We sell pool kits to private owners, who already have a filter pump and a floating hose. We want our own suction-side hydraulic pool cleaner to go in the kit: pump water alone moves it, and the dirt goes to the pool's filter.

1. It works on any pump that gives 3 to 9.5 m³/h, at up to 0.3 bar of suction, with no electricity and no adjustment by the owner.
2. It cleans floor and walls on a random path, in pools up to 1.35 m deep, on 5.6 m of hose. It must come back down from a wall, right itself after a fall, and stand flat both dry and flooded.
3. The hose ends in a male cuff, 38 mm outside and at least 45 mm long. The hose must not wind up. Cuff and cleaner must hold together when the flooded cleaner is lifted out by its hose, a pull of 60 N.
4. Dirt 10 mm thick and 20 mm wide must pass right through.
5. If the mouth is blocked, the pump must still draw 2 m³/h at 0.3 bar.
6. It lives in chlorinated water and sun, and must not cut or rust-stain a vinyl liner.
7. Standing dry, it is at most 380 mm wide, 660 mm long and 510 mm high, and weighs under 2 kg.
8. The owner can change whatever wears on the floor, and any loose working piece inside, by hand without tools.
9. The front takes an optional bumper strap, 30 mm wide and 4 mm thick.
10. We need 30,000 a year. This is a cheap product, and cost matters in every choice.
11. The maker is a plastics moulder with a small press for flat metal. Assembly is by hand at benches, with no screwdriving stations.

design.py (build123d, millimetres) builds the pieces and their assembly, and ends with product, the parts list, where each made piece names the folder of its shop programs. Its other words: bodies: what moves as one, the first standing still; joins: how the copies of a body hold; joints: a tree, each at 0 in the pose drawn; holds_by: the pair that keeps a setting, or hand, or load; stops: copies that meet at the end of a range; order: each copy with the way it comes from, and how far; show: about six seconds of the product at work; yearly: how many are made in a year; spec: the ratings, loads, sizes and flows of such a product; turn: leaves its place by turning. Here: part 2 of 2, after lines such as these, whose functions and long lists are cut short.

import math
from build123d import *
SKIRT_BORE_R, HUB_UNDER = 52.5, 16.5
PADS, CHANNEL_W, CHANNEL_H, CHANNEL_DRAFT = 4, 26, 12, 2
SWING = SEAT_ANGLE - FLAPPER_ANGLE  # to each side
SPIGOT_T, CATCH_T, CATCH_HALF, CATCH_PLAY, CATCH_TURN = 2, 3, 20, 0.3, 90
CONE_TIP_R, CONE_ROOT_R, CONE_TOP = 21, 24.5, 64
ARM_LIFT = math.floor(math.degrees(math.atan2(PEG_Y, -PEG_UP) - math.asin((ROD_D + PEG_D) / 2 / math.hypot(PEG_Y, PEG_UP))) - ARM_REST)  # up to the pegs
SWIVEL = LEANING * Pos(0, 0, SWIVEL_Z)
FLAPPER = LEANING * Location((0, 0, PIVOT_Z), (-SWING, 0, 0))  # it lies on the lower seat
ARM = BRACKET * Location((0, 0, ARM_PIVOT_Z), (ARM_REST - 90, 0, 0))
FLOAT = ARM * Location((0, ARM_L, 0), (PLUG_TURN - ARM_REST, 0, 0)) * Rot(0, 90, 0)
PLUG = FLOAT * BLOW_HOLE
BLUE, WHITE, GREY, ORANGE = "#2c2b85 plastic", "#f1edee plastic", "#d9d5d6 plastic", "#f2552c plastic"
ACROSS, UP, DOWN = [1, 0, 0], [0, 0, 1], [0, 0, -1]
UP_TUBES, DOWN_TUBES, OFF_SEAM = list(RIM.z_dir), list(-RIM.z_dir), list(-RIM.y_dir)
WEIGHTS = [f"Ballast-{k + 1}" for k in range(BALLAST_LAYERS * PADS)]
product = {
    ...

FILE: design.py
    "pieces": {
        "Foot": {"folder": "foot", "material": "ASA", "finish": WHITE},
        "Skirt": {"folder": "skirt", "material": "TPU", "finish": BLUE},
        "Ballast": {"folder": "ballast", "material": "mild steel S235", "finish": "zinc steel"},
        "Ballast tray": {"folder": "ballast_tray", "material": "ASA", "finish": WHITE},
        "Ballast lid": {"folder": "ballast_lid", "material": "ASA", "finish": WHITE},
        "Sole": {"folder": "sole", "material": "TPU", "finish": WHITE},
        "Valve body": {"folder": "valve_body", "material": "ASA", "finish": WHITE},
        "Flapper": {"folder": "flapper", "material": "PP", "finish": GREY},
        "Flapper plate": {"folder": "flapper_plate", "material": "ASA", "finish": "black plastic"},
        "Upper tube": {"folder": "tube", "material": "PVC", "finish": GREY},
        "Lower tube": {"folder": "tube", "material": "PVC", "finish": BLUE},
        "Bracket": {"folder": "bracket", "material": "ASA", "finish": WHITE},
        "Head shell": {"folder": "head_shell", "material": "ASA", "finish": BLUE},
        "Swivel bearing": {"folder": "swivel_bearing", "material": "HDPE", "finish": WHITE},
        "Swivel cone": {"folder": "swivel_cone", "material": "PP", "finish": WHITE},
        "Collar": {"folder": "collar", "material": "PP", "finish": BLUE},
        "Float arm": {"folder": "float_arm", "material": "PP-GF30", "finish": BLUE},  # a light-stabilised grade
        "Float": {"folder": "float", "material": "HDPE", "finish": ORANGE},
        "Float plug": {"folder": "float_plug", "material": "HDPE", "finish": ORANGE},
    },
    # There are no electrics. The pool's filter pump (80 to 295 W, 3 to 9.5 m3/h) drives the cleaner through its hose: 0.9 to 2.7 m/s in the open tube.
    "bodies": {
        "cleaner": ["Foot-1"],
        "skirt": ["Skirt-1"],
        "flapper": ["Flapper-1"],
        "arm": ["Float arm-1"],
        "float": ["Float-1", "Float plug-1"],
        "swivel": ["Swivel cone-1"],
    },
    # Glue is solvent cement, but the weights are bedded in polyurethane adhesive. The plug is heat welded. The flapper plate is keyed in the neck and shut in by the sole.
    "joins": [
        ["Sole-1", "Ballast tray-1", "snap"],
        *[[weight, bed, "glue"] for weight, bed in zip(WEIGHTS, PADS * ["Ballast tray-1"] + WEIGHTS)],
        ["Ballast lid-1", "Ballast tray-1", "glue"],
        ["Ballast lid-1", "Foot-1", "glue"],
        ["Valve body-1", "Foot-1", "glue"],
        *[[tube, other, "glue"] for tube in ("Upper tube-1", "Lower tube-1") for other in ("Valve body-1", "Bracket-1")],
        ["Head shell-1", "Head shell-2", "glue"],
        ["Head shell-1", "Upper tube-1", "glue"],
        ["Head shell-2", "Lower tube-1", "glue"],
        *[["Collar-1", shell, "snap"] for shell in ("Head shell-1", "Head shell-2")],  # a bayonet, of which only the detents snap
        ["Float plug-1", "Float-1", "weld"],
        # The arm's rods spring apart, and their plain pins drop into bracket and float, where they turn freely
        ["Float arm-1", "Bracket-1", "snap"],
        ["Float-1", "Float arm-1", "snap"],
    ],
    "joints": [
        {"name": "skirt", "type": "hinge", "on": "cleaner", "moves": "skirt", "at": [0, 0, HUB_UNDER], "axis": UP},
        # The wedge has no pin: it rocks on its nose, and the water throws it
        {"name": "flapper", "type": "hinge", "on": "cleaner", "moves": "flapper", "at": list(FLAPPER.position), "axis": ACROSS, "range": [0, 2 * SWING], "holds_by": "load"},
        {"name": "arm", "type": "hinge", "on": "cleaner", "moves": "arm", "at": list(ARM.position), "axis": ACROSS, "range": [0, ARM_LIFT], "holds_by": "load"},
        {"name": "float", "type": "hinge", "on": "arm", "moves": "float", "at": list(FLOAT.position), "axis": ACROSS},
        {"name": "swivel", "type": "hinge", "on": "cleaner", "moves": "swivel", "at": list(SWIVEL.position), "axis": UP_TUBES},
    ],
    "stops": [
        {"joint": "flapper", "at": 0, "between": ["Flapper-1", "Valve body-1"]},
        {"joint": "flapper", "at": 2 * SWING, "between": ["Flapper-1", "Valve body-1"]},
        {"joint": "arm", "at": 0, "between": ["Float-1", "Upper tube-1"]},
        {"joint": "arm", "at": ARM_LIFT, "between": ["Float arm-1", "Bracket-1"]},
    ],
    "order": [
        {"put": ["Foot-1"]},
        {"group": "valve", "steps": [
            {"put": ["Valve body-1"]},
            {"put": ["Flapper-1"], "from": DOWN_TUBES, "travel": 100},
        ]},
        {"put": ["@valve"], "from": UP_TUBES, "travel": 30},
        {"put": ["Upper tube-1", "Lower tube-1"], "from": UP_TUBES, "travel": 30},
        {"put": ["Bracket-1"], "from": UP_TUBES, "travel": 50},
        {"group": "head", "steps": [
            {"put": ["Head shell-1"]},
            {"put": ["Head shell-2"], "from": OFF_SEAM, "travel": 20},
        ]},
        {"put": ["@head"], "from": UP_TUBES, "travel": 30},
        {"put": ["Swivel bearing-1"], "from": UP_TUBES, "travel": 15},
        {"put": ["Swivel cone-1"], "from": UP_TUBES, "travel": 20},
        {"put": ["Collar-1"], "turn": {"at": list(SWIVEL.position), "axis": UP_TUBES, "angle": CATCH_TURN}, "from": UP_TUBES, "travel": 85},
        {"put": ["Float arm-1"], "from": DOWN_TUBES, "travel": 20},  # its pins slide up between the tubes, each rod spread by 7.2
        {"group": "float", "steps": [
            {"put": ["Float-1"]},
            {"put": ["Float plug-1"], "from": list(Plane(PLUG).z_dir), "travel": 10},
        ]},
        {"put": ["@float"], "from": list(Plane(ARM).z_dir), "travel": 70},  # one pin goes into its dimple first, so each rod is spread by 3.3
        {"put": ["Skirt-1"], "from": DOWN, "travel": 30},  # later it comes off and goes on over the pads, as a buttonhole does
        {"group": "ballast", "steps": [
            {"put": ["Ballast tray-1"]},
            *[{"put": WEIGHTS[k:k + PADS], "from": UP, "travel": 20} for k in range(0, len(WEIGHTS), PADS)],
            {"put": ["Ballast lid-1"], "from": UP, "travel": 10},
        ]},
        {"put": ["@ballast"], "from": DOWN, "travel": 30},
        {"put": ["Flapper plate-1"], "from": DOWN, "travel": 90},  # with sole and plate off, a worn wedge is turned out through the well
        {"put": ["Sole-1"], "from": DOWN, "travel": 30},
    ],
    "show": [
        {"move": {"arm": ARM_LIFT, "float": 90}, "seconds": 1.2},
        *[{"move": {"flapper": 2 * SWING * (beat % 2), "skirt": 6 * beat, "swivel": 20 * beat}, "seconds": 0.2} for beat in range(1, 19)],
        {"move": {"arm": 0, "float": 180}, "seconds": 1.2},
    ],
    "spec": {
        "grams": 1700,
        # The 0.3 bar is suction, not pressure
        "flows": [{"of": "water", "bar": 0.3, "in": [0, 0, CHANNEL_H / 2], "out": list((SWIVEL * Pos(0, 0, CONE_TOP - 5)).position), "open": {"flapper": at}, "bore": 20}
                  for at in (0, 2 * SWING)],
        "loads": [{"on": "Swivel cone-1", "newtons": 60, "way": UP_TUBES}],  # the flooded cleaner is lifted out by its hose
    },
}
